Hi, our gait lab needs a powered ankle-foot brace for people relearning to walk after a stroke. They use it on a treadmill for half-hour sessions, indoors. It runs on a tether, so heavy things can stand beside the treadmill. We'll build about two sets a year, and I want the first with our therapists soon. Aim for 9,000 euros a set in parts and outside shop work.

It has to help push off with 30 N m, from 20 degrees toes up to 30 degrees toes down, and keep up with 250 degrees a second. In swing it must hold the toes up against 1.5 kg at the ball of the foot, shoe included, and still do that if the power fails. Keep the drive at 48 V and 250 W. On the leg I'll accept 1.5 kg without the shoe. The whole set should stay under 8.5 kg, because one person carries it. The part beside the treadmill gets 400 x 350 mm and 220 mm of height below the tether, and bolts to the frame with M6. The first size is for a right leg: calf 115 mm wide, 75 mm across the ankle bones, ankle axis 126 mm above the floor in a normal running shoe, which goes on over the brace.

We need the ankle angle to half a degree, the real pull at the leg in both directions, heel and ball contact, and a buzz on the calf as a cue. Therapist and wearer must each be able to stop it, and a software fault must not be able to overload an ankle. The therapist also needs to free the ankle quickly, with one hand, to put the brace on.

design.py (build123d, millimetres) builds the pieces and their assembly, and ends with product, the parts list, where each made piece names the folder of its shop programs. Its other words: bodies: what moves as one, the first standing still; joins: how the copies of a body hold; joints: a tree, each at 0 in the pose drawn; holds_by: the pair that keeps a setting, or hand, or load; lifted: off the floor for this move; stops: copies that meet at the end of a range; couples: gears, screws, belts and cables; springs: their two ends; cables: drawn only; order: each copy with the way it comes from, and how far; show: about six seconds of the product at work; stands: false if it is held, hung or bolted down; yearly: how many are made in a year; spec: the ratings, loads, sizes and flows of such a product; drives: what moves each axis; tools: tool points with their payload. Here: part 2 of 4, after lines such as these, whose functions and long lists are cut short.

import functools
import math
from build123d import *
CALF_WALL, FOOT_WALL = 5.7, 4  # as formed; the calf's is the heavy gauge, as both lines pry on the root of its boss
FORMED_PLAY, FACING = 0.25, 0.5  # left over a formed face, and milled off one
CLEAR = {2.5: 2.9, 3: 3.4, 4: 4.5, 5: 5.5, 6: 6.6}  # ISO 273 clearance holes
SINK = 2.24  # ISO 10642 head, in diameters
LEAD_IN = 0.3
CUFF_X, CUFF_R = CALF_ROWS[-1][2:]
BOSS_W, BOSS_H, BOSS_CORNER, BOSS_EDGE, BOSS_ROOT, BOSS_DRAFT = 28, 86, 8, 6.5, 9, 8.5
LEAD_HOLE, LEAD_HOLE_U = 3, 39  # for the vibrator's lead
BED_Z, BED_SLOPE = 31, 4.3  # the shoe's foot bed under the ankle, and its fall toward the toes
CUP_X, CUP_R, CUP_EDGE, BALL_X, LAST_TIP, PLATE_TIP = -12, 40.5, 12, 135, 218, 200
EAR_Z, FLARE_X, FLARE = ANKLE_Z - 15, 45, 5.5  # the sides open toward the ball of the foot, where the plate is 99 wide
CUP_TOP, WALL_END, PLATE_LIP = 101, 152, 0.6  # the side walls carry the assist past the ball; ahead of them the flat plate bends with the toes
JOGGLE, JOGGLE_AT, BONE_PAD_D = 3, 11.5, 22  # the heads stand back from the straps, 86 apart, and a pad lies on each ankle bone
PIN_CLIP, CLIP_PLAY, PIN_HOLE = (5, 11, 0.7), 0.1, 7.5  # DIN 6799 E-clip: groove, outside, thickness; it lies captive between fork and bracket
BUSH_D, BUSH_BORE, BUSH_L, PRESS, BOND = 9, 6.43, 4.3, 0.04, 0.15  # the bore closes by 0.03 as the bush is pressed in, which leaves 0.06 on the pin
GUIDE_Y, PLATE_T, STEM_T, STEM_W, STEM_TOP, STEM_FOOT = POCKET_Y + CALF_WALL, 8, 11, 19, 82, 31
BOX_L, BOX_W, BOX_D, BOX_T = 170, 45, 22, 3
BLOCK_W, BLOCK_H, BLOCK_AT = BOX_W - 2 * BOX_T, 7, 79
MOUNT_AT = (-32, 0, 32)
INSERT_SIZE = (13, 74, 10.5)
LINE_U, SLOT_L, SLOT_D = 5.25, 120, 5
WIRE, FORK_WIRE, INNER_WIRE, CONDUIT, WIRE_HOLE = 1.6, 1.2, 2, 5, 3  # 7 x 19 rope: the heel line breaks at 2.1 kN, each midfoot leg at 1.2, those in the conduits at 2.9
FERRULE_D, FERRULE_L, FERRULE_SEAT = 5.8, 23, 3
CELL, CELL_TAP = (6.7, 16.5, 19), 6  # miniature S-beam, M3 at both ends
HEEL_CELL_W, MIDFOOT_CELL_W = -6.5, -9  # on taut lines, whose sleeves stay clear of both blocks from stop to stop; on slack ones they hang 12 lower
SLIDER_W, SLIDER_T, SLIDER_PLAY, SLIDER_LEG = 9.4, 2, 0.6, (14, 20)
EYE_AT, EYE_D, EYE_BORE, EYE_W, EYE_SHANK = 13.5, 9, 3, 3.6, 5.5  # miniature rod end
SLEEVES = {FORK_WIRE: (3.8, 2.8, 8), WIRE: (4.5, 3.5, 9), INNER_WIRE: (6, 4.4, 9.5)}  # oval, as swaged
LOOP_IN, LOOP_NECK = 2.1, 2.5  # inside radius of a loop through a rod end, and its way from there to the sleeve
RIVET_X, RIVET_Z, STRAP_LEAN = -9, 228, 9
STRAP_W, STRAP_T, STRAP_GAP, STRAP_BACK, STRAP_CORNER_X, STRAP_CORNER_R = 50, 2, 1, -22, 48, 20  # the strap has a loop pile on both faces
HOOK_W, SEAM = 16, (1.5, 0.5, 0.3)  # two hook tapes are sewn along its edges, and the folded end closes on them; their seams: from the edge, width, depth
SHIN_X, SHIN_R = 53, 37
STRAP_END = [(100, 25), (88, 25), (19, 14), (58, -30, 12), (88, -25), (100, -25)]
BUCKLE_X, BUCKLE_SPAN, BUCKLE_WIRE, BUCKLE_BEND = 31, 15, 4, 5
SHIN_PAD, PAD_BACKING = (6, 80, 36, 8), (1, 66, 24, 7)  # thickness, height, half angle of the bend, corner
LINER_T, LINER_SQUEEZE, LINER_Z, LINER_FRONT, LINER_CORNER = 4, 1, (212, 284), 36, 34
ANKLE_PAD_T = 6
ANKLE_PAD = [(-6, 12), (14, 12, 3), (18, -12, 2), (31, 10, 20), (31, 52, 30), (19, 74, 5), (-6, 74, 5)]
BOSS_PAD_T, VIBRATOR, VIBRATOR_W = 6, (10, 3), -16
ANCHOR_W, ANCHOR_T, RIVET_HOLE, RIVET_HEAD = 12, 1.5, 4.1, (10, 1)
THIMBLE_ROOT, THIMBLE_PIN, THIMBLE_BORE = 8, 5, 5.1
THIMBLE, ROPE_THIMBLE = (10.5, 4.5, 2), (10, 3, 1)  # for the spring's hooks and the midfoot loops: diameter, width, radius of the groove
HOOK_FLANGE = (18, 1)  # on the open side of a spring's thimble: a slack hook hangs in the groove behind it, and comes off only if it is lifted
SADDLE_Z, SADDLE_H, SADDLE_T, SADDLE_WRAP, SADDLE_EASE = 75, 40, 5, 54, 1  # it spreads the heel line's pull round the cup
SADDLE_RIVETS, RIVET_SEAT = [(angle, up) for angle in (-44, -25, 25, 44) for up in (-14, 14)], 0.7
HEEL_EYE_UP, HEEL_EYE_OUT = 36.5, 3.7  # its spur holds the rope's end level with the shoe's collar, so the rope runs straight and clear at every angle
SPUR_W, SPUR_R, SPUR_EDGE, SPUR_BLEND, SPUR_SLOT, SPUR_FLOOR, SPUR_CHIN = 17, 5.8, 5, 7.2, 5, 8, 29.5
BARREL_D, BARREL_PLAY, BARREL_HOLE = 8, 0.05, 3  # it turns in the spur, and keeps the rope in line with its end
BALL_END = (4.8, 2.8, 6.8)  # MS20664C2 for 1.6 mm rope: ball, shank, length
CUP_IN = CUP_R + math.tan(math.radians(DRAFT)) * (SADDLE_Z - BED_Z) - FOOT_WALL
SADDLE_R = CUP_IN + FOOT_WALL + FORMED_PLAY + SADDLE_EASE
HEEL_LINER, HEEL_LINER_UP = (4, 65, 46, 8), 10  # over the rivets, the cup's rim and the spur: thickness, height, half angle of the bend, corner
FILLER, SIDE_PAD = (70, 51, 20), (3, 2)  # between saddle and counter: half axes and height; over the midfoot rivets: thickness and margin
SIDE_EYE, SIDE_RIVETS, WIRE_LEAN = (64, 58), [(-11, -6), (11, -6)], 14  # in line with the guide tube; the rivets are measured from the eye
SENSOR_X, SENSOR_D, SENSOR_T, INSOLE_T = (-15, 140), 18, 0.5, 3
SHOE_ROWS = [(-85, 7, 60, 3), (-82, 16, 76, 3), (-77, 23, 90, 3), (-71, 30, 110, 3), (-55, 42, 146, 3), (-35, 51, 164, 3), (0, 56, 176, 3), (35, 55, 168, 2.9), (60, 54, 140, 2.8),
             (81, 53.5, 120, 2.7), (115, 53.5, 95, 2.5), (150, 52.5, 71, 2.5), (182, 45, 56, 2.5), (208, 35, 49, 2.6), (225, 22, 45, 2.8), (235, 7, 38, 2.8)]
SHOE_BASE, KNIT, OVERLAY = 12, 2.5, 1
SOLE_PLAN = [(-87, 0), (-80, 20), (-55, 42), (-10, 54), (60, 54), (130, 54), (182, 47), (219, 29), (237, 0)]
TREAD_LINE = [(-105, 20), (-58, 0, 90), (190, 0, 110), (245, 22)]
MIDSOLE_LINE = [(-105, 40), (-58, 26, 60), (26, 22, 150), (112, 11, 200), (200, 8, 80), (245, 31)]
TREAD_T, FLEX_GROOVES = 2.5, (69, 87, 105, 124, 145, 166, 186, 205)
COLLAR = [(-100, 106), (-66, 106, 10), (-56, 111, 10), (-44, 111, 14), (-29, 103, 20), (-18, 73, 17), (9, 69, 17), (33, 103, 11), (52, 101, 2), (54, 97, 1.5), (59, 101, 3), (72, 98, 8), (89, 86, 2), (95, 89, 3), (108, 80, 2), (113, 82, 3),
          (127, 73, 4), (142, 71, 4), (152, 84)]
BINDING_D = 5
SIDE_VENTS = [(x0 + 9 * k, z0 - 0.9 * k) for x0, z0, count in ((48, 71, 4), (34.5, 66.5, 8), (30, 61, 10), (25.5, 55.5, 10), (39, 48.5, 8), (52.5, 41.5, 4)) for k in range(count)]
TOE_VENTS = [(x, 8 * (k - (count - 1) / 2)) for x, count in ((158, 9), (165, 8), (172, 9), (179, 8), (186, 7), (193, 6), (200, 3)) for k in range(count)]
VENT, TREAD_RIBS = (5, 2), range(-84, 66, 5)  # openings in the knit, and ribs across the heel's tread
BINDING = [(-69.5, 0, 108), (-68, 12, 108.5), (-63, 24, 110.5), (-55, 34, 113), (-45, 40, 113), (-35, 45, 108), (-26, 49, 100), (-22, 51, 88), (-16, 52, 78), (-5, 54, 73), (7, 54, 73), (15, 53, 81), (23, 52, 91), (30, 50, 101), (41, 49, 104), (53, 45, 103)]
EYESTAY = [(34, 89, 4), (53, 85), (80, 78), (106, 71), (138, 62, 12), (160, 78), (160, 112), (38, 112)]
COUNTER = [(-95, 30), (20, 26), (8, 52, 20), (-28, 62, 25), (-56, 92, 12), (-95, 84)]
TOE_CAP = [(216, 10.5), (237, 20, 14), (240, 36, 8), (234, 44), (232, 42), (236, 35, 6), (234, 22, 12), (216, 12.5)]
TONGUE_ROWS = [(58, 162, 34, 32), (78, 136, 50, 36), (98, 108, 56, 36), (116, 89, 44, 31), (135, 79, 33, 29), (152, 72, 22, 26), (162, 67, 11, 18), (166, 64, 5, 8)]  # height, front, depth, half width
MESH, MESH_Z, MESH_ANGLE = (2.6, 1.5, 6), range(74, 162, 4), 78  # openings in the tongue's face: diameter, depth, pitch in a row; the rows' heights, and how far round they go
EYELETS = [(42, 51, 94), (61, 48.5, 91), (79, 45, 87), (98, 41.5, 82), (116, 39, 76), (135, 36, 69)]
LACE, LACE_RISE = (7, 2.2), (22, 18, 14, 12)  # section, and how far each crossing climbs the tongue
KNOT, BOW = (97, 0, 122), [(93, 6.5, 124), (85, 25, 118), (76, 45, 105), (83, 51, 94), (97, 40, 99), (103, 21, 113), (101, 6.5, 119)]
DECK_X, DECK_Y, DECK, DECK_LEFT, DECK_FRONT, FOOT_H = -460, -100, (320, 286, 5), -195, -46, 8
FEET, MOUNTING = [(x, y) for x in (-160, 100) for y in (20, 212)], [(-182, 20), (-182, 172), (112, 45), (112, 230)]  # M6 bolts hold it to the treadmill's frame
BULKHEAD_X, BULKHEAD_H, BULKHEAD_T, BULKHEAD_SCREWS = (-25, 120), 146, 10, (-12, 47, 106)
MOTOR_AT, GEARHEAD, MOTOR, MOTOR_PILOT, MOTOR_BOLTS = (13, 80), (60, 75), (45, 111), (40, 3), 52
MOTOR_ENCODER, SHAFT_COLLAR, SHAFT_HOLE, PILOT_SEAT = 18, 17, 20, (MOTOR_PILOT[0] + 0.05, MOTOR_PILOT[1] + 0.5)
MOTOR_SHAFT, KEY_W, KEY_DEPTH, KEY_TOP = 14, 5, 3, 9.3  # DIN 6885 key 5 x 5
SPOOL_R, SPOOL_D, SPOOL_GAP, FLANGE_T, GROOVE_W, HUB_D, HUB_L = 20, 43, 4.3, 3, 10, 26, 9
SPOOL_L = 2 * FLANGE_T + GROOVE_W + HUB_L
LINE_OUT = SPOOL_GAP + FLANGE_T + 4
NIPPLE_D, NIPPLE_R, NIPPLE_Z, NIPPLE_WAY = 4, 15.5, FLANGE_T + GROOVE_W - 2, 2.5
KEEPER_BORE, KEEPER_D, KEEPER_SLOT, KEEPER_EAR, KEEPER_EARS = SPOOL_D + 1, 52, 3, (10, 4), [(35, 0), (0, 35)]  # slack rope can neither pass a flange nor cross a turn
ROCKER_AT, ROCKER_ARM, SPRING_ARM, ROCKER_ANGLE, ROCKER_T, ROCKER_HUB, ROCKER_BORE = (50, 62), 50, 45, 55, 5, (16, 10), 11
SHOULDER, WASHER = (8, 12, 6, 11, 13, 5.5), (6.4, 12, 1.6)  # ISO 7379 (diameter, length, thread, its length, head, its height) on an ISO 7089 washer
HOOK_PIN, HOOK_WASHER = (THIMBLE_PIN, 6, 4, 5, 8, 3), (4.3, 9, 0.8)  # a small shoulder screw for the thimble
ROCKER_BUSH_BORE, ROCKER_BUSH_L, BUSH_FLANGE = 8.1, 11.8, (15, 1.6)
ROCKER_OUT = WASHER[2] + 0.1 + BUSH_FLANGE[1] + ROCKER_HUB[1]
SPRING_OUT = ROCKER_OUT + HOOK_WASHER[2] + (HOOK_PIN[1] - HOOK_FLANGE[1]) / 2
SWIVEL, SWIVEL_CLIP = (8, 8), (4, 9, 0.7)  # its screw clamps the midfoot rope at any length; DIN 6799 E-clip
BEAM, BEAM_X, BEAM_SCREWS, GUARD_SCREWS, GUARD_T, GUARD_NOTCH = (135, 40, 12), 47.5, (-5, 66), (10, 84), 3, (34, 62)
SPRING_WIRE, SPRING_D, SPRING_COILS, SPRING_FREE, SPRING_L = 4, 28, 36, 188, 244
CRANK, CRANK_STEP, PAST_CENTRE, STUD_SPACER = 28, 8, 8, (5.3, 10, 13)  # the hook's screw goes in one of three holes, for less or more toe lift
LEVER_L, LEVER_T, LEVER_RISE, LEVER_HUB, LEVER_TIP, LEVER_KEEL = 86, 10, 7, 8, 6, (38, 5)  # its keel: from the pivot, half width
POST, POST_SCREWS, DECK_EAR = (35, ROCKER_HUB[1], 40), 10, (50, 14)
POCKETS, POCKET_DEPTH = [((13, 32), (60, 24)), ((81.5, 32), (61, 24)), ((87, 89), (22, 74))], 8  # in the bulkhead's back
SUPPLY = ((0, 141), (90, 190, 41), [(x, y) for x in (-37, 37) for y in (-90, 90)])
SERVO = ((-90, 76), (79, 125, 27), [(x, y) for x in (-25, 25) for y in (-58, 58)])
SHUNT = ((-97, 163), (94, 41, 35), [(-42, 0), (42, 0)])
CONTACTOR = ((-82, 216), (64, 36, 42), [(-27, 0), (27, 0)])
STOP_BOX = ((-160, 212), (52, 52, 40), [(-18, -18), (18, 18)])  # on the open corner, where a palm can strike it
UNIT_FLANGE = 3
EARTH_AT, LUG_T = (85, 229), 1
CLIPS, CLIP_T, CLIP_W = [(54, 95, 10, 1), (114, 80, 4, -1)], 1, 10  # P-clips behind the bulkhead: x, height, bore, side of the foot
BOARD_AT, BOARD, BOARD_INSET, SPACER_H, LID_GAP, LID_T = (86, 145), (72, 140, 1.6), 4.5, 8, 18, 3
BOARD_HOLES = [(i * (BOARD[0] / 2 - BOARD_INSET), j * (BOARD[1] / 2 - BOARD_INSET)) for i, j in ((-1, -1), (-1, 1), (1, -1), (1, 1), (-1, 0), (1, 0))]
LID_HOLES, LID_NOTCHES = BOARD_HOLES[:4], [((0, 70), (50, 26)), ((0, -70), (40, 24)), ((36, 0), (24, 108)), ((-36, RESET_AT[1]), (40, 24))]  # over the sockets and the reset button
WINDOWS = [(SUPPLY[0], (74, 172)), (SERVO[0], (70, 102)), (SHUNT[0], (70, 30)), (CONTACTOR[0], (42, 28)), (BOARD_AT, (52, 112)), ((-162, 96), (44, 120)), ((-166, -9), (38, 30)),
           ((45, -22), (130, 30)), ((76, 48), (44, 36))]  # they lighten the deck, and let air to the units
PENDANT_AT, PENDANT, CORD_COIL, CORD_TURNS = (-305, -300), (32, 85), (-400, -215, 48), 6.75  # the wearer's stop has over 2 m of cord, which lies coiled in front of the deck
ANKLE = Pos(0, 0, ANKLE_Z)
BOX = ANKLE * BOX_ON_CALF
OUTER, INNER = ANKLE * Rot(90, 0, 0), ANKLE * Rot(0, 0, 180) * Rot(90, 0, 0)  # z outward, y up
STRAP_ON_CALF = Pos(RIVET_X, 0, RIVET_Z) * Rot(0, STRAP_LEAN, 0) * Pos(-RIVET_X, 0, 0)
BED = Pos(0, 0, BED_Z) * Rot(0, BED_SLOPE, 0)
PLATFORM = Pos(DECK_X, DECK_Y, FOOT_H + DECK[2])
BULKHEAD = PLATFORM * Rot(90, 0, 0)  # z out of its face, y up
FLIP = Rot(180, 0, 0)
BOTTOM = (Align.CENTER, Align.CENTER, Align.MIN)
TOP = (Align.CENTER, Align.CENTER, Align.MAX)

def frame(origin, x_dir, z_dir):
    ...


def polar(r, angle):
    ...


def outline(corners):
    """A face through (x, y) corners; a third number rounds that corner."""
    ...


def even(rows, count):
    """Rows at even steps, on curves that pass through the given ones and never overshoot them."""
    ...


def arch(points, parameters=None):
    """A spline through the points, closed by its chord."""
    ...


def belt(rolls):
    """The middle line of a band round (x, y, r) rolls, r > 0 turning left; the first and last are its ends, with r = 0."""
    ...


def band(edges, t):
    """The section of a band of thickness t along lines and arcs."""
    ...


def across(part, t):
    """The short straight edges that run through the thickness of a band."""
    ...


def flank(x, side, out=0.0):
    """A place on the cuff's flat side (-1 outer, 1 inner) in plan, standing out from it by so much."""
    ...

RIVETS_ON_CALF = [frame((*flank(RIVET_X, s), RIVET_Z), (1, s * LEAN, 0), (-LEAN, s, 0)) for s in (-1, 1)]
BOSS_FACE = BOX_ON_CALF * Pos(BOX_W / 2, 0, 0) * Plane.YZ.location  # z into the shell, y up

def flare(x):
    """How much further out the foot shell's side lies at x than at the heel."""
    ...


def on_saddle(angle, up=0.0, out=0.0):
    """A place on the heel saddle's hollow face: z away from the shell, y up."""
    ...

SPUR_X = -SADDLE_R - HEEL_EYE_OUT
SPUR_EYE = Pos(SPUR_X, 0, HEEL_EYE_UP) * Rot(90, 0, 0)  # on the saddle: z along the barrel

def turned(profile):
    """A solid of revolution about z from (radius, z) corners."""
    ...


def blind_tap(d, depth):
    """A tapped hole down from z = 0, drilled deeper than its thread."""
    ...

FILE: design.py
def make_ferrule():
    return turned([(WIRE_HOLE / 2, 0), (FERRULE_D / 2 - LEAD_IN, 0), (FERRULE_D / 2, LEAD_IN), (FERRULE_D / 2, FERRULE_L), (CONDUIT / 2 + 0.05, FERRULE_L), (CONDUIT / 2 + 0.05, 2), (WIRE_HOLE / 2, 2)])


def make_boss_insert():
    with BuildPart() as insert:
        with BuildSketch():
            RectangleRounded(*INSERT_SIZE[:2], 4)
        extrude(amount=INSERT_SIZE[2])
        with Locations(*[(0, w) for w in MOUNT_AT]):
            Hole(2.5)
    return insert.part


def make_load_cell():
    with BuildPart() as cell:
        Box(*CELL)
        fillet(cell.edges().filter_by(Axis.X), 1)
        with Locations(Pos(0, -CELL[1] / 2, 0) * Rot(90, 0, 0)):
            Cylinder(1.8, 9, align=BOTTOM)  # strain relief
        with Locations(Pos(0, 0, CELL[2] / 2), Pos(0, 0, -CELL[2] / 2) * Rot(180, 0, 0)):
            Cylinder(1.5, CELL_TAP, align=TOP, mode=Mode.SUBTRACT)
    return cell.part


def make_cell_guide():
    """Its two tongues run in the slots of the covers, and its leg lies beside the cell."""
    side = SLIDER_W / 2
    with BuildPart() as guide:
        with BuildSketch():
            RectangleRounded(SLIDER_W, BOX_D - SLIDER_PLAY, 1)
            RectangleRounded(SLOT_D - SLIDER_PLAY, BOX_D + 2 * BOX_T - 1, 0.8)
            Circle(CLEAR[3] / 2, mode=Mode.SUBTRACT)
        extrude(amount=SLIDER_T)
        with Locations((side, 0, SLIDER_T)):
            Box(SLIDER_T, SLIDER_LEG[0], SLIDER_LEG[1] + SLIDER_T, align=TOP)
    return guide.part


def make_cell_eye():
    """A rod end with its lock nut; the rope passes through its ball."""
    bore, r, w, ball = EYE_BORE / 2, EYE_D / 2, EYE_W / 2, EYE_D / 2 - 1.2
    face = [(ball, w), (ball + 0.1, w - 0.2), (ball + 0.2, w), (r, w, 0.8)]
    with BuildPart() as eye:
        add(turned([(0, -EYE_SHANK), (1.2, -EYE_SHANK), (1.5, 0.3 - EYE_SHANK), (1.5, 0), (1.7, 0), (1.7, EYE_AT - r + 1), (0, EYE_AT - r + 1)]))
        with BuildSketch():
            RegularPolygon(2.75, 6, major_radius=False)
        extrude(amount=2.4)
        with Locations(Pos(0, 0, EYE_AT) * Rot(90, 0, 0)):
            add(turned([(bore, w, w - 0.1), *face, *[(x, -y, *k) for x, y, *k in face[::-1]], (bore, -w, w - 0.1)]))
    return eye.part


def sleeve_end(wire, inside):
    return inside + wire / 2 + LOOP_NECK + SLEEVES[wire][2]


def wire_loop(wire, inside):
    """The rope's end turned back round the origin and swaged in a sleeve, which points along +z."""
    r, (wide, thick, length) = inside + wire / 2, SLEEVES[wire]
    path = Plane.YZ * Wire(belt([(0.55 * wire, r + LOOP_NECK + 1.5, 0), (0, 0, -r), (-0.55 * wire, r + LOOP_NECK + 1.5, 0)]))
    with BuildPart() as loop:
        with BuildSketch(Plane(path @ 0, z_dir=path % 0)):
            Circle(wire / 2)
        sweep(path=path)
        with BuildSketch(Plane.XY.offset(r + LOOP_NECK)):
            SlotOverall(wide, thick, rotation=90)
        extrude(amount=length)
    return loop.part


def make_wire_loop():
    return wire_loop(WIRE, LOOP_IN)


def make_fork_loop():
    return wire_loop(FORK_WIRE, LOOP_IN)


def make_tether_loop():
    return wire_loop(INNER_WIRE, LOOP_IN)


ROUND_THIMBLE = THIMBLE_ROOT / 2 + 0.05


def make_midfoot_loop():
    return wire_loop(FORK_WIRE, ROUND_THIMBLE)


def grooved_ring(d, width, groove):
    with BuildPart() as thimble:
        add(ring(THIMBLE_BORE, d, width))
        with Locations((0, 0, width / 2)):
            Torus(THIMBLE_ROOT / 2 + groove, groove, mode=Mode.SUBTRACT)
    return thimble.part


def make_thimble():
    with BuildPart() as thimble:
        add(grooved_ring(*THIMBLE))
        with Locations((0, 0, THIMBLE[1])):
            add(ring(THIMBLE_BORE, *HOOK_FLANGE))
    return thimble.part


def make_rope_thimble():
    return grooved_ring(*ROPE_THIMBLE)


SPUR_TOP = HEEL_EYE_UP + SPUR_R


def saddle_sector():
    return outline([(0, 0), *[polar(2 * SADDLE_R, 180 + k * SADDLE_WRAP) for k in (-1, 0, 1)]])


def saddle_back():
    """The plan of all that lies inside the saddle's outer face: the spur runs down it as a rib."""
    with BuildSketch() as plan:
        Circle(SADDLE_R + SADDLE_T)
        add(outline([(SPUR_X - SPUR_R, -SPUR_W / 2), (0, -SPUR_W / 2), (0, SPUR_W / 2), (SPUR_X - SPUR_R, SPUR_W / 2)]))
        for s in (-1, 1):
            y = s * (SPUR_W / 2 + SPUR_BLEND)
            centre = Vector(-math.sqrt((SADDLE_R + SADDLE_T + SPUR_BLEND) ** 2 - y ** 2), y)
            add(outline([(SPUR_X - SPUR_R, 0), (0, 0), tuple(centre)[:2], (SPUR_X - SPUR_R, y)]))
            with Locations(centre):
                Circle(SPUR_BLEND, mode=Mode.SUBTRACT)
    return plan.face()


def saddle_plan():
    with BuildSketch() as plan:
        add(saddle_back())
        Circle(SADDLE_R, mode=Mode.SUBTRACT)
        add(saddle_sector(), mode=Mode.INTERSECT)
        fillet(plan.vertices().filter_by(lambda v: abs(v.Y) > 1.5 * SPUR_W), 2)
    return plan.face()


def make_heel_saddle():
    with BuildPart() as saddle:
        with BuildSketch(Plane.XZ):
            add(outline([(SPUR_X - SPUR_R, 0), (SPUR_X + SPUR_R, 0), (SPUR_X + SPUR_R, SPUR_TOP, SPUR_EDGE), (SPUR_X - SPUR_R, SPUR_TOP, SPUR_EDGE)]))
        extrude(amount=SPUR_W / 2, both=True)
        Cylinder(SADDLE_R, SPUR_CHIN, align=BOTTOM, mode=Mode.SUBTRACT)  # way for the cup's rim
        with BuildSketch(Plane.XY.offset(-SADDLE_H / 2)):
            add(saddle_plan())
        extrude(amount=SADDLE_H)
        with Locations((SPUR_X, 0, HEEL_EYE_UP - SPUR_FLOOR)):
            Box(4 * SPUR_R, SPUR_SLOT, SPUR_TOP, align=BOTTOM, mode=Mode.SUBTRACT)
        with Locations(*[on_saddle(*at) for at in SADDLE_RIVETS]):
            Hole(RIVET_HOLE / 2, SADDLE_T + 1)
        with Locations(SPUR_EYE):
            Hole(BARREL_D / 2)
    return saddle.part


BARREL_R = (BARREL_D - BARREL_PLAY) / 2
BALL_SEAT = Pos(0, -BARREL_R, 0) * Rot(90, 0, 0)  # on the barrel, whose y points along the rope
BALL_AT = BARREL_R + (math.sqrt(2) - 1) * BALL_END[0] / 2


def make_heel_barrel():
    r, h, c = BARREL_R, SPUR_W / 2, LEAD_IN
    with BuildPart() as barrel:
        add(turned([(0, -h), (r - c, -h), (r, c - h), (r, h - c), (r - c, h), (0, h)]))
        with Locations(BALL_SEAT):
            CounterSinkHole(BARREL_HOLE / 2, BALL_END[0] / 2, counter_sink_angle=90)
    return barrel.part


def make_ball_end():
    """From the middle of the ball, with the rope as far as it lies in the barrel."""
    ball, shank, length = BALL_END
    with BuildPart() as end:
        Sphere(ball / 2)
        Cylinder(shank / 2, length - ball / 2, align=BOTTOM)
        Cylinder(WIRE / 2, BALL_AT + BARREL_R, align=BOTTOM)
    return end.part


def anchor_outline():
    half, (x, y) = ANCHOR_W / 2, SIDE_RIVETS[-1]
    side = [(x + half, y - half, half - 1), (x + half, y + 3, 5), (3, half + 1, 5)]
    return outline(side + [(-u, v, r) for u, v, r in side[::-1]])


def make_midfoot_anchor():
    with BuildPart() as plate:
        with BuildSketch():
            add(anchor_outline())
            Circle(THIMBLE_BORE / 2, mode=Mode.SUBTRACT)
            with Locations(*SIDE_RIVETS):
                Circle(RIVET_HOLE / 2, mode=Mode.SUBTRACT)
        extrude(amount=ANCHOR_T)
    return plate.part


# ======== Strap and pads
LAYER, FOLD_R = STRAP_T + STRAP_GAP, BUCKLE_WIRE / 2 + 0.5 + STRAP_T / 2
BUCKLE_BARS = [flank(x, 1, STRAP_T / 2 + FOLD_R) for x in (BUCKLE_X, BUCKLE_X - BUCKLE_SPAN)]


STRAP_CORNERS = [(*flank(STRAP_CORNER_X, s, STRAP_T / 2 - STRAP_CORNER_R), STRAP_CORNER_R) for s in (-1, 1)]
STRAP_ROLLS = [STRAP_CORNERS[0], (SHIN_X, 0, SHIN_R + STRAP_T / 2), STRAP_CORNERS[1]]


def strap_path():
    """From the rivet round the shin to the buckle, and back over itself."""
    back = [(x, y, -r - LAYER) for x, y, r in STRAP_ROLLS[::-1]]
    return belt([(*flank(STRAP_BACK, -1, STRAP_T / 2), 0), *STRAP_ROLLS, (*BUCKLE_BARS[0], -FOLD_R), *back, (*flank(STRAP_END[2][0] - 1, -1, STRAP_T / 2 + LAYER), 0)])


def make_calf_strap():
    path = strap_path()
    front = path[-4]
    with BuildPart() as end:
        with BuildSketch():
            add(band([front.trim(0.5, 1), *path[-3:]], STRAP_T))
        extrude(amount=STRAP_W, both=True)
        with BuildSketch(Plane.XZ):
            add(outline(STRAP_END))
        extrude(amount=2 * CUFF_R, both=True, mode=Mode.INTERSECT)
    with BuildPart() as strap:
        with BuildSketch():
            add(band([*path[:-4], front.trim(0, 0.5)], STRAP_T))
        extrude(amount=STRAP_W / 2, both=True)
        add(end.part)
        with Locations(STRAP_ON_CALF.inverse() * RIVETS_ON_CALF[0]):
            Hole(1.6, 4)
    return strap.part


def make_hook_tape():
    path = belt([(*flank(STRAP_BACK, -1, STRAP_T + STRAP_GAP / 2), 0), *[(x, y, r + LAYER / 2) for x, y, r in STRAP_ROLLS], (*BUCKLE_BARS[0], 0)])[:5]
    with BuildPart() as tape:
        with BuildSketch():
            add(band(path, STRAP_GAP))
        extrude(amount=HOOK_W / 2, both=True)
        face = band(path, STRAP_GAP + 1) - band(path, STRAP_GAP - 2 * SEAM[2])
        for s in (-1, 1):
            with BuildSketch(Plane.XY.offset(s * (HOOK_W / 2 - SEAM[0]))):
                add(face)
            extrude(amount=SEAM[1] / 2, both=True, mode=Mode.SUBTRACT)
    return tape.part


def tab_path():
    return belt([(*flank(STRAP_BACK, 1, STRAP_T / 2), 0), (*BUCKLE_BARS[1], FOLD_R), (*flank(RIVET_X + 8, 1, STRAP_T / 2 + LAYER + 10), -10), (*flank(STRAP_BACK, 1, STRAP_T / 2 + LAYER), 0)])


def make_buckle_tab():
    with BuildPart() as tab:
        with BuildSketch():
            add(band(tab_path(), STRAP_T))
        extrude(amount=STRAP_W / 2, both=True)
        with Locations(STRAP_ON_CALF.inverse() * RIVETS_ON_CALF[1]):
            Hole(1.6, 6)
    return tab.part


BUCKLE_L, BUCKLE_JOINT = STRAP_W + BUCKLE_WIRE + 3, 0.4


def make_buckle():
    x, y = BUCKLE_SPAN / 2, BUCKLE_L / 2
    with BuildPart() as buckle:
        with BuildLine() as path:
            FilletPolyline((-x, -BUCKLE_JOINT / 2), (-x, -y), (x, -y), (x, y), (-x, y), (-x, BUCKLE_JOINT / 2), radius=BUCKLE_BEND)
        with BuildSketch(Plane(path.line @ 0, z_dir=path.line % 0)):
            Circle(BUCKLE_WIRE / 2)
        sweep(path=path.line)
    return buckle.part


def pad_path(outside, t, angle, corner):
    """Round the shin, with a straight piece at each end for its rounded corners."""
    r, tail = outside - t / 2, corner + 1
    ends = [Vector(SHIN_X, 0) + Vector(polar(r, s * angle)) + Vector(polar(tail, s * (angle + 90))) for s in (-1, 1)]
    return belt([(ends[0].X, ends[0].Y, 0), (SHIN_X, 0, r), (ends[1].X, ends[1].Y, 0)])


def curved_pad(outside, t, height, angle, corner):
    with BuildPart() as pad:
        with BuildSketch():
            add(band(pad_path(outside, t, angle, corner), t))
        extrude(amount=height / 2, both=True)
        fillet(across(pad.part, t).sort_by(Axis.X)[:4], corner)
    return pad.part


def make_pad_backing():
    return curved_pad(SHIN_R, *PAD_BACKING)


def make_shin_pad():
    return curved_pad(SHIN_R - PAD_BACKING[0], *SHIN_PAD)


def make_heel_liner():
    return curved_pad(CUP_IN, *HEEL_LINER)


def make_heel_filler():
    """It fills the shoe's heel behind the saddle, so the counter grips the foot shell."""
    with BuildPart() as filler:
        with BuildSketch():
            Ellipse(*FILLER[:2])
            add(saddle_sector(), mode=Mode.INTERSECT)
            add(saddle_back(), mode=Mode.SUBTRACT)
        extrude(amount=FILLER[2])
    return filler.part


def make_side_pad():
    with BuildPart() as pad:
        with BuildSketch():
            add(anchor_outline())
            offset(amount=SIDE_PAD[1])
        extrude(amount=SIDE_PAD[0])
    return pad.part


def liner_path():
    inset = CALF_WALL + LINER_T / 2
    return belt([(*flank(LINER_FRONT, 1, -inset), 0), (CUFF_X, 0, CUFF_R - inset), (*flank(LINER_FRONT, -1, -inset), 0)])


def make_calf_liner():
    with BuildPart() as liner:
        with BuildSketch(Plane.XY.offset(LINER_Z[0])):
            add(band(liner_path(), LINER_T))
        extrude(amount=LINER_Z[1] - LINER_Z[0])
        for k, r in ((-1, LINER_CORNER), (0, 10)):
            fillet(across(liner.part, LINER_T).filter_by(lambda e: e.center().X > LINER_FRONT - 1).group_by(Axis.Z)[k], r)
        with Locations(*RIVETS_ON_CALF):
            Hole(1.6, 10)
    return liner.part


def make_ankle_pad():
    with BuildPart() as pad:
        with BuildSketch():
            add(outline(ANKLE_PAD))
        extrude(amount=ANKLE_PAD_T)
    return pad.part


def make_bone_pad():
    with BuildPart() as pad:
        Cylinder(BONE_PAD_D / 2, JOGGLE, align=BOTTOM)
    return pad.part


def make_boss_pad():
    with BuildPart() as pad:
        with BuildSketch():
            RectangleRounded(BOSS_W - 2 * CALF_WALL, INSERT_SIZE[1], 5)
            with Locations((0, VIBRATOR_W)):
                Circle(VIBRATOR[0] / 2, mode=Mode.SUBTRACT)
                Rectangle(BOSS_W, LEAD_HOLE, align=(Align.MIN, Align.CENTER), mode=Mode.SUBTRACT)
        extrude(amount=BOSS_PAD_T)
    return pad.part


def make_vibrator():
    with BuildPart() as coin:
        Cylinder(VIBRATOR[0] / 2, VIBRATOR[1], align=BOTTOM)
    return coin.part


SOLE_HALF = CUP_R - CUP_EDGE + 1.5


def make_insole():
    side = [(CUP_X - SOLE_HALF, SOLE_HALF, SOLE_HALF - 1), (FLARE_X, SOLE_HALF), (WALL_END, SOLE_HALF + flare(WALL_END), 40), (PLATE_TIP - 1, SOLE_HALF + 1, 12)]
    with BuildPart() as insole:
        with BuildSketch():
            add(outline([(x, -y, *r) for x, y, *r in side] + side[::-1]))
            with Locations(*[(x, SOLE_HALF + flare(x) + 5) for x in SENSOR_X]):
                SlotCenterToCenter(14, 10, rotation=90, mode=Mode.SUBTRACT)  # over the sensors' tails
        extrude(amount=INSOLE_T)
    return insole.part


def make_foot_sensor():
    with BuildPart() as film:
        with BuildSketch():
            Circle(SENSOR_D / 2)
            Rectangle(7, SOLE_HALF - 1, align=(Align.CENTER, Align.MIN))
        extrude(amount=SENSOR_T)
    return film.part


# ======== Shoe
def shoe_point(row, angle):
    x, half, top, n = row
    c, s = polar(1, angle)
    return x, half * math.copysign(abs(c) ** (2 / n), c), SHOE_BASE + (top - SHOE_BASE) * abs(s) ** (2 / n)

@functools.cache
def shoe_last(inset):
    rows = [(x + inset * (1.4 if x < -60 else -1.4 if x > 200 else 0), half - inset, top - inset * 1.2, n) for x, half, top, n in SHOE_ROWS]
    angles = (0, 6, 20, 40, 62, 80, 90, 100, 118, 140, 160, 174, 180)
    return Solid.make_loft([arch([shoe_point(row, a) for a in angles], [0, 1, 2, 3, 4, 4.9, 5.6, 6.3, 7.2, 8.2, 9.2, 10.2, 11.2]) for row in even(rows, 26)])


def bed_line():
    """The top of the sole: the flat foot bed, turned up at heel and toe."""
    z = lambda x: BED_Z - x * math.tan(math.radians(BED_SLOPE))
    return [(-105, 60), (-64, z(-64), 40), (204, z(204), 40), (245, 38)]


def between(low, high):
    """All that lies between two side-view lines."""
    with BuildPart() as layer:
        with BuildSketch(Plane.XZ):
            add(outline(low + high[::-1]))
        extrude(amount=80, both=True)
    return layer.part


def sole_block(rings):
    """A loft of the sole's plan through (height, flare at the heel, flare elsewhere) rings."""
    with BuildPart() as block:
        for z, heel, side in rings:
            half = [(x - heel * max(0, -x / 87) + side * max(0, x / 238), y and y + side) for x, y in SOLE_PLAN]
            with BuildSketch(Plane.XY.offset(z)):
                with BuildLine():
                    Spline(*half, *[(x, -y) for x, y in half[-2:0:-1]], periodic=True)
                make_face()
        loft()
    return block.part


def sole_layer(low, high, rings):
    with BuildPart() as layer:
        add(sole_block(rings))
        add(between(low, high), mode=Mode.INTERSECT)
    return layer.part


TREAD_TOP = [(x, z + TREAD_T, *r) for x, z, *r in TREAD_LINE]


def flex_grooves():
    with BuildPart() as grooves:
        with BuildSketch(Plane.XZ):
            with Locations(*[(x, max(0, x - 175) * 0.17) for x in FLEX_GROOVES]):
                Polygon((-2, -3), (2, -3), (0.5, 6.5), (-0.5, 6.5), align=None)
        extrude(amount=80, both=True)
    return grooves.part


def make_shoe_tread():
    with BuildPart() as tread:
        add(sole_layer(TREAD_LINE, TREAD_TOP, [(-1, 7, -5), (40, 8, 0)]))
        underside = outline(TREAD_LINE + TREAD_TOP[::-1]).outer_wire()
        with BuildSketch(Plane.XZ):
            with Locations(*[tuple(underside.closest_points(Vertex(x, -1, 0))[0])[:2] for x in TREAD_RIBS]):
                Circle(1.1)
        extrude(amount=80, both=True, mode=Mode.SUBTRACT)
        with BuildSketch(Plane.XZ):
            add(outline(TOE_CAP))
        extrude(amount=10, both=True)
    return tread.part


def make_shoe_midsole():
    with BuildPart() as midsole:
        add(sole_layer(TREAD_TOP, MIDSOLE_LINE, [(-1, 2, -5), (17, 10, 1), (42, -3, -0.5)]))
        add(flex_grooves(), mode=Mode.SUBTRACT)
    return midsole.part


def make_shoe_rand():
    return sole_layer(MIDSOLE_LINE, bed_line(), [(0, 0, 1), (62, 0, 0)])


def tongue_point(row, angle, out=0.0):
    z, front, depth, half = row
    c, s = polar(1, angle)
    return Vector(front - depth + (depth + out) * c, (half + out) * s, z)


def shoe_panel(outside, inside, side_view=None):
    """What lies between two lasts, from the sole to the collar."""
    with BuildPart() as panel:
        add(shoe_last(outside))
        add(shoe_last(inside), mode=Mode.SUBTRACT)
        add(between(bed_line(), [*COLLAR, (250, COLLAR[-1][1])]), mode=Mode.INTERSECT)
        if side_view:
            with BuildSketch(Plane.XZ):
                add(outline(side_view))
            extrude(amount=80, both=True, mode=Mode.INTERSECT)
        with Locations(*[Pos(x, 0, z) * Rot(90, 0, 0) for x, _, z in EYELETS]):
            Hole(2.5)
    return panel.part


def make_shoe_upper():
    with BuildPart() as upper:
        add(shoe_panel(0, KNIT))
        for plane, places, turn in ((Plane.XZ, SIDE_VENTS, -6), (Plane.XY, TOE_VENTS, 0)):
            with BuildSketch(plane):
                with Locations(*places):
                    Ellipse(VENT[0] / 2, VENT[1] / 2, rotation=turn)
            extrude(amount=80, both=True, mode=Mode.SUBTRACT)
    return upper.part


def make_shoe_eyestay():
    return shoe_panel(-OVERLAY, 0, EYESTAY)


def make_shoe_counter():
    return shoe_panel(-OVERLAY, 0, COUNTER)


def both_sides(half):
    return [(x, -y, z) for x, y, z in half[:0:-1]] + half


def make_shoe_binding():
    path = Edge.make_spline([Vector(p) for p in both_sides(BINDING)])
    with BuildPart() as binding:
        with BuildSketch(Plane(path @ 0, z_dir=path % 0)):
            Circle(BINDING_D / 2)
        sweep(path=path)
    return binding.part


def tongue_layer(rows, angle, out, t):
    sections = []
    for row in rows:
        face, hollow = (Edge.make_spline([tongue_point(row, angle * k / 4, d) for k in range(-4, 5)]) for d in (out, out - min(t, row[2] / 2)))
        sections.append(Wire([face, Edge.make_line(face @ 1, hollow @ 1), hollow, Edge.make_line(hollow @ 0, face @ 0)]))
    return Solid.make_loft(sections)


def mesh_openings():
    """Staggered rows across the tongue, z out of its face."""
    places = []
    for k, z in enumerate(MESH_Z):
        row = Edge.make_spline([over_tongue(z, angle, 0) for angle in range(-MESH_ANGLE, MESH_ANGLE + 1, 13)])
        count = int((row.length - MESH[0]) / MESH[2] / 2)
        for u in (0.5 + (n + k % 2 / 2) * MESH[2] / row.length for n in range(-count, count + 1 - k % 2)):
            climb = over_tongue(z + 1, MESH_ANGLE * (2 * u - 1), 0) - over_tongue(z - 1, MESH_ANGLE * (2 * u - 1), 0)
            places.append(frame(row @ u, row % u, (row % u).cross(climb)))
    return places


def make_shoe_tongue():
    with BuildPart() as tongue:
        add(tongue_layer(even(TONGUE_ROWS, 12), 80, 0, 5))
        with Locations(*mesh_openings()):
            Cylinder(MESH[0] / 2, 2 * MESH[1], mode=Mode.SUBTRACT)
    return tongue.part


def make_shoe_tab():
    with BuildPart() as tab:
        add(tongue_layer(even(TONGUE_ROWS[4:], 6), 20, OVERLAY, OVERLAY))
    return tab.part


TONGUE_STEPS = even(TONGUE_ROWS, 200)


def over_tongue(z, angle, out):
    return tongue_point(min(TONGUE_STEPS, key=lambda row: abs(row[0] - z)), angle, out)


def crossings(side, out):
    """Each comes out of an eyelet on one side, runs over the tongue and dives under the next eyelet on the other."""
    return [[(x, side * (y + 2), z), (x + 3, side * y, z + 7), *(over_tongue(z + (next_z - z) * (0.5 - a / 100) + rise * math.cos(math.radians(1.2 * a)), side * a, out) for a in (35, 0, -30, -55))]
            for (x, y, z), (_, _, next_z), rise in zip(EYELETS[2:], EYELETS[1:], LACE_RISE)]


def flat_lace(ways):
    with BuildPart() as lace:
        for points in ways:
            path = Edge.make_spline([Vector(p) for p in points])
            with BuildSketch(Plane(path @ 0, x_dir=(path % 0).cross(Vector(0.3, math.copysign(1, (path @ 0).Y), 0.5)), z_dir=path % 0)):
                Ellipse(LACE[0] / 2, LACE[1] / 2)
            sweep(path=path)
    return lace.part


def make_shoe_lace():
    x, y, z = EYELETS[-1]
    return flat_lace([*crossings(-1, 2.7 * LACE[1]), both_sides([(x + 12, 0, z + 11), (x + 10, y / 2, z + 9), (x + 4, y - 2, z + 6), (x + 1, y + 3, z)])])


def make_shoe_underlace():
    return flat_lace([*crossings(1, LACE[1]), both_sides([over_tongue(121, 0, 3), over_tongue(113, 30, 3), over_tongue(106, 55, 3), (66, 48.5, 102), (61, 51.5, 92)])])


def make_shoe_bow():
    with BuildPart() as bow:
        add(flat_lace([[(x, s * y, z) for x, y, z in BOW] for s in (-1, 1)]))
        with Locations(KNOT):
            Sphere(LACE[0] - 1)
    return bow.part


# ======== Drive platform
MOTOR_SCREWS = [Vector(MOTOR_AT) + Vector(polar(MOTOR_BOLTS / 2, a)) for a in (45, 135, 225, 315)]
BEAM_UP = BULKHEAD_H - BEAM[2] / 2
HEEL_LINE_X, MIDFOOT_LINE_X = MOTOR_AT[0] + SPOOL_R, ROCKER_AT[0] + ROCKER_ARM
SPRING_EYE = polar(SPRING_ARM, ROCKER_ANGLE)
SPRING_UP = ROCKER_AT[1] - SPRING_EYE[1]
KEEPER_SCREWS = [(MOTOR_AT[0] + x, MOTOR_AT[1] + y) for x, y in KEEPER_EARS]
CLIP_SCREWS = [(x + side * (bore / 2 + CLIP_T + CLIP_W / 2), up) for x, up, bore, side in CLIPS]
HOOK_REACH = ROUND_THIMBLE + SPRING_WIRE / 2
SPRING_ENDS = [ROCKER_AT[0] + SPRING_EYE[0] + HOOK_REACH - length for length in (0, SPRING_L)]
LEVER_X, LEVER_UP, _ = Vector(SPRING_ENDS[1] + HOOK_REACH, SPRING_UP) + polar(CRANK, PAST_CENTRE)
LEVER_OUT = SPRING_OUT + THIMBLE[1] / 2 + STUD_SPACER[2] + LEVER_T
POST_OUT = LEVER_OUT + ROCKER_OUT - POST[1] / 2
DECK_SCREWS = [(x, BULKHEAD_T / 2) for x in BULKHEAD_SCREWS] + [(LEVER_X + x, -POST_OUT) for x in (-POST_SCREWS, POST_SCREWS)]
UNIT_SCREWS = [(at[0] + x, at[1] + y) for at, _, holes in (SUPPLY, SERVO, SHUNT, CONTACTOR, STOP_BOX) for x, y in holes]
BOARD_SCREWS = [(BOARD_AT[0] + x, BOARD_AT[1] + y) for x, y in BOARD_HOLES]
EDGE_TAP = 12


def deck_blank():
    with BuildSketch() as blank:
        right, back, half, tip = DECK_LEFT + DECK[0], DECK_FRONT + DECK[1], DECK_EAR[0] / 2, DECK_FRONT - DECK_EAR[1]
        ear = [(LEVER_X - half - 10, DECK_FRONT, 10), (LEVER_X - half, tip, 8), (LEVER_X + half, tip, 8), (LEVER_X + half + 10, DECK_FRONT, 10)]  # under the spring post
        add(outline([(DECK_LEFT, DECK_FRONT, 10), *ear, (right, DECK_FRONT, 10), (right, back, 10), (DECK_LEFT, back, 10)]))
        for at, size in WINDOWS:
            with Locations(at):
                RectangleRounded(*size, 8, mode=Mode.SUBTRACT)
        with Locations(*MOUNTING):
            Circle(CLEAR[6] / 2, mode=Mode.SUBTRACT)
    return blank.face()


def make_deck():
    with BuildPart() as deck:
        with BuildSketch():
            add(deck_blank())
        extrude(amount=-DECK[2])
        with Locations(*[Pos(x, y, -DECK[2]) * Rot(180, 0, 0) for x, y in DECK_SCREWS]):
            CounterSinkHole(CLEAR[5] / 2, 2.5 * SINK, counter_sink_angle=90)
        with Locations(*UNIT_SCREWS, EARTH_AT):
            Hole(2)
        with Locations(*BOARD_SCREWS):
            Hole(1.5)
    return deck.part


def bulkhead_pockets():
    with BuildSketch() as pockets:
        for at, size in POCKETS:
            with Locations(at):
                RectangleRounded(*size, 6)
    return pockets.faces()


def make_bulkhead():
    left, right = BULKHEAD_X
    with BuildPart() as bulkhead:
        with BuildSketch():
            add(outline([(left, 0), (right, 0), (right, BULKHEAD_H, 4), (left, BULKHEAD_H, 4)]))
        extrude(amount=-BULKHEAD_T)
        with BuildSketch(Plane.XY.offset(-BULKHEAD_T)):
            add(bulkhead_pockets())
        extrude(amount=POCKET_DEPTH, mode=Mode.SUBTRACT)
        with Locations(Pos(*MOTOR_AT, -BULKHEAD_T) * Rot(180, 0, 0)):
            CounterBoreHole(SHAFT_HOLE / 2, PILOT_SEAT[0] / 2, PILOT_SEAT[1])
        with Locations(*MOTOR_SCREWS):
            CounterSinkHole(CLEAR[5] / 2, 2.5 * SINK, counter_sink_angle=90)
        with Locations(*[(x, BEAM_UP) for x in BEAM_SCREWS]):
            Hole(CLEAR[5] / 2)
        with Locations(ROCKER_AT):
            Hole(3)
        with Locations(*CLIP_SCREWS, *KEEPER_SCREWS):
            Hole(2)
        with Locations(*[Pos(x, 0, -BULKHEAD_T / 2) * Rot(90, 0, 0) for x in BULKHEAD_SCREWS]):
            add(blind_tap(5, EDGE_TAP + 1), mode=Mode.SUBTRACT)
    return bulkhead.part


BEAM_TAPS = [(Pos(x, 0, BEAM[2] / 2) * Rot(-90, 0, 0), 5) for x in BEAM_SCREWS] + [(Pos(x, -BEAM[1], BEAM[2] / 2) * Rot(90, 0, 0), 4) for x in GUARD_SCREWS]
ADJUSTERS = [(HEEL_LINE_X, -LINE_OUT), (MIDFOOT_LINE_X, -SPRING_OUT)]


def make_conduit_beam():
    with BuildPart() as beam:
        with Locations((BEAM_X, -BEAM[1] / 2)):
            Box(*BEAM, align=BOTTOM)
        with Locations(*ADJUSTERS):
            Hole(CLEAR[6] / 2)
        for place, d in BEAM_TAPS:
            with Locations(place):
                add(blind_tap(d, EDGE_TAP), mode=Mode.SUBTRACT)
    return beam.part


GUARD_HOLES = [Pos(x, -BEAM[1] - GUARD_T, BEAM_UP) * Rot(90, 0, 0) for x in GUARD_SCREWS]


def guard_path():
    """Across the front of the beam, and back to the bulkhead at both ends."""
    r, left, right, bend = 1.5 * GUARD_T, BEAM_X - BEAM[0] / 2, BEAM_X + BEAM[0] / 2, GUARD_T - BEAM[1]
    return belt([(left - r, -1, 0), (left, bend, r), (right, bend, r), (right + r, -1, 0)])


def make_guard():
    depth, height = GUARD_NOTCH
    with BuildPart() as guard:
        with BuildSketch(Plane.XY.offset(2)):
            add(band(guard_path(), GUARD_T))
        extrude(amount=BULKHEAD_H - 2)
        with BuildSketch(Plane.YZ):
            add(outline([(0, 0), (-depth - 2, 0), (2 - depth, height, 8), (0, height)]))  # way for the spring
        extrude(amount=-BEAM[0], mode=Mode.SUBTRACT)
        with Locations(*GUARD_HOLES):
            Hole(CLEAR[4] / 2, GUARD_T + 1)
    return guard.part


def spool_profile():
    bore, drum, flange, c = MOTOR_SHAFT / 2, SPOOL_R - INNER_WIRE / 2, SPOOL_D / 2, LEAD_IN
    a, b, e = FLANGE_T, FLANGE_T + GROOVE_W, 2 * FLANGE_T + GROOVE_W
    return [(bore, c), (bore + c, 0), (flange, 0), (flange, a), (drum, a), (drum, b), (flange, b), (flange, e), (HUB_D / 2, e), (HUB_D / 2, SPOOL_L - c), (HUB_D / 2 - c, SPOOL_L), (bore, SPOOL_L)]


SET_SCREW_Z, WIRE_DEPTH = SPOOL_L - HUB_L / 2, SPOOL_R - NIPPLE_R + NIPPLE_D


def make_spool():
    with BuildPart() as spool:
        add(turned(spool_profile()))
        Box(KEY_TOP, KEY_W, SPOOL_L, align=(Align.MIN, Align.CENTER, Align.MIN), mode=Mode.SUBTRACT)
        with Locations(Pos(HUB_D / 2, 0, SET_SCREW_Z) * Rot(0, 90, 0)):
            Hole(2, HUB_D / 2)
        with Locations((0, NIPPLE_R, SPOOL_L)):
            Hole(NIPPLE_D / 2 + 0.1)
        with Locations(Pos(0, SPOOL_R, NIPPLE_Z) * Rot(-90, 0, 0)):
            Hole(NIPPLE_WAY / 2, WIRE_DEPTH)
    return spool.part


def make_nipple():
    with BuildPart() as nipple:
        Cylinder(NIPPLE_D / 2, GROOVE_W)
        Cylinder(INNER_WIRE / 2 + 0.1, NIPPLE_D + 1, rotation=(90, 0, 0), mode=Mode.SUBTRACT)
    return nipple.part


def make_rope_keeper():
    """A ring close round the spool's flanges, with a gap where the rope leaves."""
    ear, t = KEEPER_EAR
    with BuildPart() as keeper:
        with BuildSketch() as wall:
            Circle(KEEPER_D / 2)
            Circle(KEEPER_BORE / 2, mode=Mode.SUBTRACT)
            with Locations((SPOOL_R, 0)):
                Rectangle(KEEPER_SLOT, KEEPER_D, align=(Align.CENTER, Align.MIN), mode=Mode.SUBTRACT)
            fillet(wall.vertices().filter_by(lambda v: v.Y > 1), 0.8)
        extrude(amount=SPOOL_GAP + SPOOL_L - HUB_L)
        with BuildSketch():
            for at in KEEPER_EARS:
                SlotCenterPoint((at[0] * 0.6, at[1] * 0.6), at, ear)
            Circle(KEEPER_D / 2 - 1, mode=Mode.SUBTRACT)
            with Locations(*KEEPER_EARS):
                Circle(CLEAR[4] / 2, mode=Mode.SUBTRACT)
        extrude(amount=t)
    return keeper.part


def make_rocker():
    """A bell crank: the midfoot line lifts one pin, the spring draws the other, on a lever that shortens as it stretches. It is drawn face down."""
    tip, root, (x, y), reach = 5, ROCKER_HUB[0] / 2 + 1, SPRING_EYE, 13
    with BuildPart() as rocker:
        with BuildSketch():
            add(outline([(-root, -root, root - 0.5), (ROCKER_ARM + 7, -7, 6.5), (ROCKER_ARM + 7, 12, 20), (x + reach + 10, y + tip, 11), (x - tip, y + tip, tip - 0.5), (x - tip, y - tip, tip - 0.5),
                         (x + reach, y - tip, 6), (x + reach, root + 2, 10), (-root, root, root - 0.5)]))  # the spring's arm bends round its hook and coils
        extrude(amount=ROCKER_T)
        Cylinder(ROCKER_HUB[0] / 2, ROCKER_HUB[1], align=BOTTOM)
        Hole(ROCKER_BORE / 2)
        with Locations((ROCKER_ARM, 0)):
            Hole(THIMBLE_BORE / 2)
        with Locations(SPRING_EYE):
            Hole(HOOK_PIN[2] / 2)
    return rocker.part


SWIVEL_GROOVE = -ROCKER_T - CLIP_PLAY - SWIVEL_CLIP[2]


def make_swivel_clamp():
    (d, height), pin, groove = SWIVEL, THIMBLE_PIN / 2, SWIVEL_CLIP[0] / 2
    low, high, end = SWIVEL_GROOVE - 0.05, SWIVEL_GROOVE + SWIVEL_CLIP[2] + 0.05, SWIVEL_GROOVE - 1.5
    with BuildPart() as swivel:
        add(turned([(0, end), (pin - LEAD_IN, end), (pin, end + LEAD_IN), (pin, low), (groove, low), (groove, high), (pin, high), (pin, 0), (d / 2, 0), (d / 2, height), (2, height), (2, height + 1), (0, height + 1)]))
        with BuildSketch(Plane.XY.offset(height + 1)):
            RegularPolygon(3.5, 6, major_radius=False)
        extrude(amount=2.8)
        with Locations((0, 0, SPRING_OUT - ROCKER_OUT)):
            Cylinder(INNER_WIRE / 2 + 0.2, d + 1, rotation=(90, 0, 0), mode=Mode.SUBTRACT)
    return swivel.part


def make_rocker_bush():
    r, bore, flange, length, c = (ROCKER_BORE + PRESS) / 2, ROCKER_BUSH_BORE / 2, BUSH_FLANGE[0] / 2, ROCKER_BUSH_L, LEAD_IN
    return turned([(bore, c), (bore + c, 0), (flange, 0), (flange, BUSH_FLANGE[1]), (r, BUSH_FLANGE[1]), (r, length - c), (r - c, length), (bore + c, length), (bore, length - c)])


def make_return_spring():
    with BuildPart() as spring:
        Cylinder(SPRING_D / 2, SPRING_L, align=BOTTOM)
        Hole(SPRING_D / 2 - SPRING_WIRE)
    return spring.part


def make_spring_post():
    with BuildPart() as post:
        Box(*POST, align=BOTTOM)
        with Locations(Pos(0, 0, LEVER_UP) * Rot(90, 0, 0)):
            Hole(ROCKER_BORE / 2)
        with Locations(*[Pos(x, 0) * FLIP for x in (-POST_SCREWS, POST_SCREWS)]):
            add(blind_tap(5, EDGE_TAP + 1), mode=Mode.SUBTRACT)
    return post.part


CRANK_HOLES = [polar(CRANK + k * CRANK_STEP, 180 + PAST_CENTRE) for k in (-1, 0, 1)]
LEVER_THROW = round(180 - LEVER_RISE + math.degrees(math.asin((LEVER_UP - LEVER_TIP) / LEVER_L)), 1)  # until its tip lies on the deck


def lever_outline():
    """Shut, seen from the front: its keel stands on the deck."""
    hub, tip, (x, half) = LEVER_HUB, Vector(polar(LEVER_L, 180 - LEVER_RISE)), LEVER_KEEL
    with BuildSketch() as lever:
        add(outline([(hub, hub, hub - 0.5), (-x - 14, hub), (-x - half, -LEVER_UP, 4), (-x + half, -LEVER_UP, 4), (12 - x, -12, 10), (hub, -hub, hub - 0.5)]))
        SlotCenterPoint(tip / 2, tip, 2 * LEVER_TIP)
        fillet(lever.vertices().sort_by_distance((-x - 12, 0, 0))[0], hub)
    return lever.face()


def make_release_lever():
    with BuildPart() as lever:
        with BuildSketch():
            add(lever_outline())
        extrude(amount=-LEVER_T)
        Hole(SHOULDER[2] / 2)
        with Locations(*CRANK_HOLES):
            Hole(THIMBLE_PIN / 2)
    return lever.part


def make_gearhead():
    with BuildPart() as gearhead:
        Cylinder(GEARHEAD[0] / 2, GEARHEAD[1], align=TOP)
        Cylinder(MOTOR_PILOT[0] / 2, MOTOR_PILOT[1], align=BOTTOM)
        chamfer(gearhead.edges().filter_by(GeomType.CIRCLE).filter_by(lambda e: e.radius > MOTOR_BOLTS / 2 or e.center().Z > 1), 0.5)
        with Locations((0, 0, MOTOR_PILOT[1])):
            Hole(SHAFT_COLLAR / 2 + 0.03, 24)
        with PolarLocations(MOTOR_BOLTS / 2, 4, 45):
            Hole(2.5, 10)
    return gearhead.part


def make_motor():
    r, length = MOTOR[0] / 2, MOTOR[1]
    return turned([(0, 0), (r, 0), (r, 1 - length), (r - 1, -length), (r - 2, -length), (r - 2, 2 - length - MOTOR_ENCODER), (r - 4, -length - MOTOR_ENCODER), (0, -length - MOTOR_ENCODER)])


KEY_L, KEY_FLOOR = 20, MOTOR_SHAFT / 2 - KEY_DEPTH
KEY_Z = SPOOL_L - KEY_L / 2 - 1


def make_key():
    with BuildPart() as key:
        with BuildSketch(Plane.YZ.offset(KEY_FLOOR)):
            with Locations((0, KEY_Z)):
                SlotOverall(KEY_L, KEY_W, rotation=90)
        extrude(amount=KEY_W)
    return key.part


def make_output_shaft():
    r, back = MOTOR_SHAFT / 2 - 0.01, -SPOOL_GAP - BULKHEAD_T - 19
    with BuildPart() as shaft:
        add(turned([(0, back), (SHAFT_COLLAR / 2, back), (SHAFT_COLLAR / 2, 0), (r, 0), (r, SPOOL_L - 0.5), (r - 0.5, SPOOL_L), (0, SPOOL_L)]))
        add(make_key(), mode=Mode.SUBTRACT)
    return shaft.part


ADJUSTER_L, ADJUSTER_OUT, ADJUSTER_HEAD = 50, 19, 14


def make_adjuster():
    with BuildPart() as adjuster:
        Cylinder(3, ADJUSTER_L, align=TOP)
        with BuildSketch():
            RegularPolygon(4, 6, major_radius=False)
        extrude(amount=ADJUSTER_HEAD)
        with Locations((0, 0, ADJUSTER_HEAD)):
            CounterBoreHole(WIRE_HOLE / 2, CONDUIT / 2 + 0.2, ADJUSTER_HEAD - 3)
    return adjuster.part


def cased_unit(unit, vents=0):
    """The case of a bought unit, cut back over its fixing holes."""
    _, size, holes = unit
    with BuildPart() as case:
        Box(*size, align=BOTTOM)
        fillet(case.edges().filter_by(Axis.Z), 2)
        chamfer(case.faces().sort_by(Axis.Z)[-1].edges(), 1)
        with Locations(*[(x, y, UNIT_FLANGE) for x, y in holes]):
            Box(17, 17, size[2], align=BOTTOM, mode=Mode.SUBTRACT)
            Hole(CLEAR[4] / 2)
        if vents:
            with Locations((0, 0, size[2])), GridLocations(0, 7, 1, vents):
                Box(size[0] * 0.45, 3, 1.5, align=TOP, mode=Mode.SUBTRACT)
    return case.part


def make_power_supply():
    with BuildPart() as supply:
        add(cased_unit(SUPPLY, 16))
        with Locations((0, SUPPLY[1][1] / 2, 15)):
            Box(28, 30, 20, mode=Mode.SUBTRACT)  # IEC 60320 C14 inlet
        with Locations((0, SUPPLY[1][1] / 2, 31)):
            Box(28, 2, 8, mode=Mode.SUBTRACT)  # its fuse drawer
    return supply.part


def make_servo_drive():
    return cased_unit(SERVO, 9)


def make_braking_shunt():
    return cased_unit(SHUNT, 3)


def make_contactor():
    return cased_unit(CONTACTOR)


def make_stop_box():
    return cased_unit(STOP_BOX)


def make_stop_knob():
    return turned([(0, 0), (9, 0), (9, 10), (16, 12), (16, 20, 5), (0, 22)])


def make_stop_grip():
    r, length = PENDANT[0] / 2, PENDANT[1]
    return turned([(0, 0), (r, 0, 2), (r, -14), (r - 4, -22), (r - 4, 10 - length), (r, 6 - length), (r, -length, 2), (0, -length)])


def make_interface_board():
    with BuildPart() as board:
        Box(*BOARD, align=BOTTOM)
        with Locations(*BOARD_HOLES):
            Hole(1.6)
    return board.part


def make_board_cover():
    with BuildPart() as cover:
        with BuildSketch():
            RectangleRounded(*BOARD[:2], 3)
            for at, size in LID_NOTCHES:
                with Locations(at):
                    RectangleRounded(*size, 2, mode=Mode.SUBTRACT)
            with Locations(*LID_HOLES):
                Circle(CLEAR[3] / 2, mode=Mode.SUBTRACT)
        extrude(amount=LID_T)
    return cover.part


def ring(bore, d, height):
    return turned([(bore / 2, 0), (d / 2, 0), (d / 2, height), (bore / 2, height)])


def make_earth_lug():
    with BuildPart() as lug:
        add(ring(4.3, 8, LUG_T))
        with Locations((0, -6.5)):
            Box(4, 7, LUG_T, align=BOTTOM)
        with Locations((0, -12, 2)):
            Cylinder(2, 8, rotation=(90, 0, 0))
    return lug.part


def p_clip(bore):
    """From the middle of its screw hole, on the face that it is screwed to; the cable runs along y."""
    r, reach = bore / 2 + CLIP_T, bore / 2 + CLIP_T + CLIP_W / 2
    with BuildPart() as clip:
        with BuildSketch(Plane.XZ):
            with Locations((reach, 0)):
                Rectangle(reach + CLIP_W / 2, 2 * CLIP_T, align=(Align.MAX, Align.MIN))
            with Locations((reach, r + 0.1)):
                Circle(r)
                Circle(bore / 2, mode=Mode.SUBTRACT)
        extrude(amount=CLIP_W / 2, both=True)
        Hole(CLEAR[4] / 2)
    return clip.part


# ======== Standard parts
def screw(kind, d, length):
    r, key = d / 2, {2: 0.9, 2.5: 1.5, 3: 2, 4: 2.5, 5: 3}[d]
    head = {"cap": [(r, 0), (0.75 * d + 0.5, 0), (0.75 * d + 0.5, d, 0.3), (0, d)],
            "button": [(r, 0), (0.95 * d, 0), (0.95 * d, 0.1 * d), (0.65 * d, 0.55 * d, 0.5 * d), (0, 0.55 * d)],
            "pan": [(r, 0), (d, 0), (d, 0.8 * d, 0.55 * d), (0, 0.8 * d)],
            "low": [(r, 0), (d, 0), (d, 0.5 * d, 0.4), (0, 0.5 * d)],
            "truss": [(r, 0), (2 * d, 0), (2 * d, 0.4), (d, 2.4, 12), (0, 2.4)],
            "sunk": [(r, r - r * SINK), (r * SINK, 0), (0, 0)], "set": [(r, 0), (0, 0)]}[kind]
    with BuildPart() as part:
        add(turned([(0, -length), (0.8 * r, -length), (r, 0.2 * r - length), *head]))
        with BuildSketch(Plane.XY.offset(head[-1][1])):
            if kind == "pan":
                Rectangle(d, 0.2 * d)
                Rectangle(0.2 * d, d)
            else:
                RegularPolygon((key * 0.8 if kind == "set" else key + (kind == "cap") * d / 6) / 2, 6, major_radius=False)
        extrude(amount=-0.4 * d, mode=Mode.SUBTRACT)
    return part.part


def nut(d, flats, height, collar=0.0):
    with BuildPart() as part:
        with BuildSketch():
            RegularPolygon(flats / 2, 6, major_radius=False)
        extrude(amount=height)
        if collar:
            add(turned([(0, 0), (0.47 * flats, 0), (0.47 * flats, collar, 0.8), (0, collar)]))
        Hole(d / 2)
    return part.part


def rivet(d, grip):
    r, h = 0.875 * d, 0.6 * d
    return turned([(0, h), (r, h, h - 0.1), (r, 0), (d / 2, 0), (d / 2, -grip), (r, -grip), (r, -grip - h, h - 0.1), (0, -grip - h)])


def flat_rivet(d, grip):
    """As set: from under its flat head, which lies on the plastic, to the head that is peened on the metal."""
    (head, t), r, h = RIVET_HEAD, d / 2, 0.35 * d
    return turned([(0, -t), (head / 2, -t, t - 0.2), (head / 2, 0), (r, 0), (r, grip), (1.6 * r, grip), (1.6 * r, grip + h, h - 0.3), (0, grip + h)])


def shoulder_screw(d, length, thread_d, thread_l, head, height):
    r, t, top = d / 2 - 0.02, thread_d / 2, length + height
    with BuildPart() as part:
        add(turned([(0, -thread_l), (0.8 * t, -thread_l), (t, 0.2 * t - thread_l), (t, 0), (r, 0), (r, length), (head / 2, length), (head / 2, top, 0.5), (0, top)]))
        with BuildSketch(Plane.XY.offset(top)):
            RegularPolygon(d / 4, 6, major_radius=False)
        extrude(amount=-0.6 * height, mode=Mode.SUBTRACT)
    return part.part


def e_clip(groove, d, t):
    """It opens toward +x."""
    with BuildPart() as clip:
        add(ring(groove, d, t))
        Box(d, 0.82 * groove, t, align=(Align.MIN, Align.CENTER, Align.MIN), mode=Mode.SUBTRACT)
    return clip.part


# ======== Places
BURR_T = 0.8
ENCODER = OUTER * Pos(0, 0, GUIDE_Y + PLATE_T)
WALLS = [BOX * Rot(0, 0, a) * Plane.YZ.offset(BLOCK_W / 2).location for a in (0, 180)]
COVERS = [BOX * Rot(0, 0, a) * Plane.XZ.offset(BOX_D / 2).location for a in (0, 180)]
CLAMP = BOX * Pos(0, 0, BLOCK_AT + BLOCK_H / 2)
CELLS = [BOX * Pos(-LINE_U, 0, HEEL_CELL_W), BOX * Pos(LINE_U, 0, MIDFOOT_CELL_W)]
CELL_ENDS = [cell * turn * Pos(0, 0, CELL[2] / 2) for cell in CELLS for turn in (Location(), FLIP)]
INSERT = ANKLE * BOSS_FACE * Pos(0, 0, CALF_WALL - FACING)
INSOLE = BED * Pos(0, 0, FOOT_WALL)
SENSORS = [INSOLE * Pos(x, flare(x)) for x in SENSOR_X]

SPOOL = BULKHEAD * Pos(*MOTOR_AT, SPOOL_GAP)
GEARHEAD_AT = BULKHEAD * Pos(*MOTOR_AT, -BULKHEAD_T)
ROCKER = BULKHEAD * Pos(*ROCKER_AT, ROCKER_OUT)
SWIVEL_AT, HOOK_AT = ROCKER * Pos(ROCKER_ARM, 0), ROCKER * Pos(SPRING_EYE[0], -SPRING_EYE[1])
BEAM_AT = PLATFORM * Pos(0, 0, BULKHEAD_H - BEAM[2])
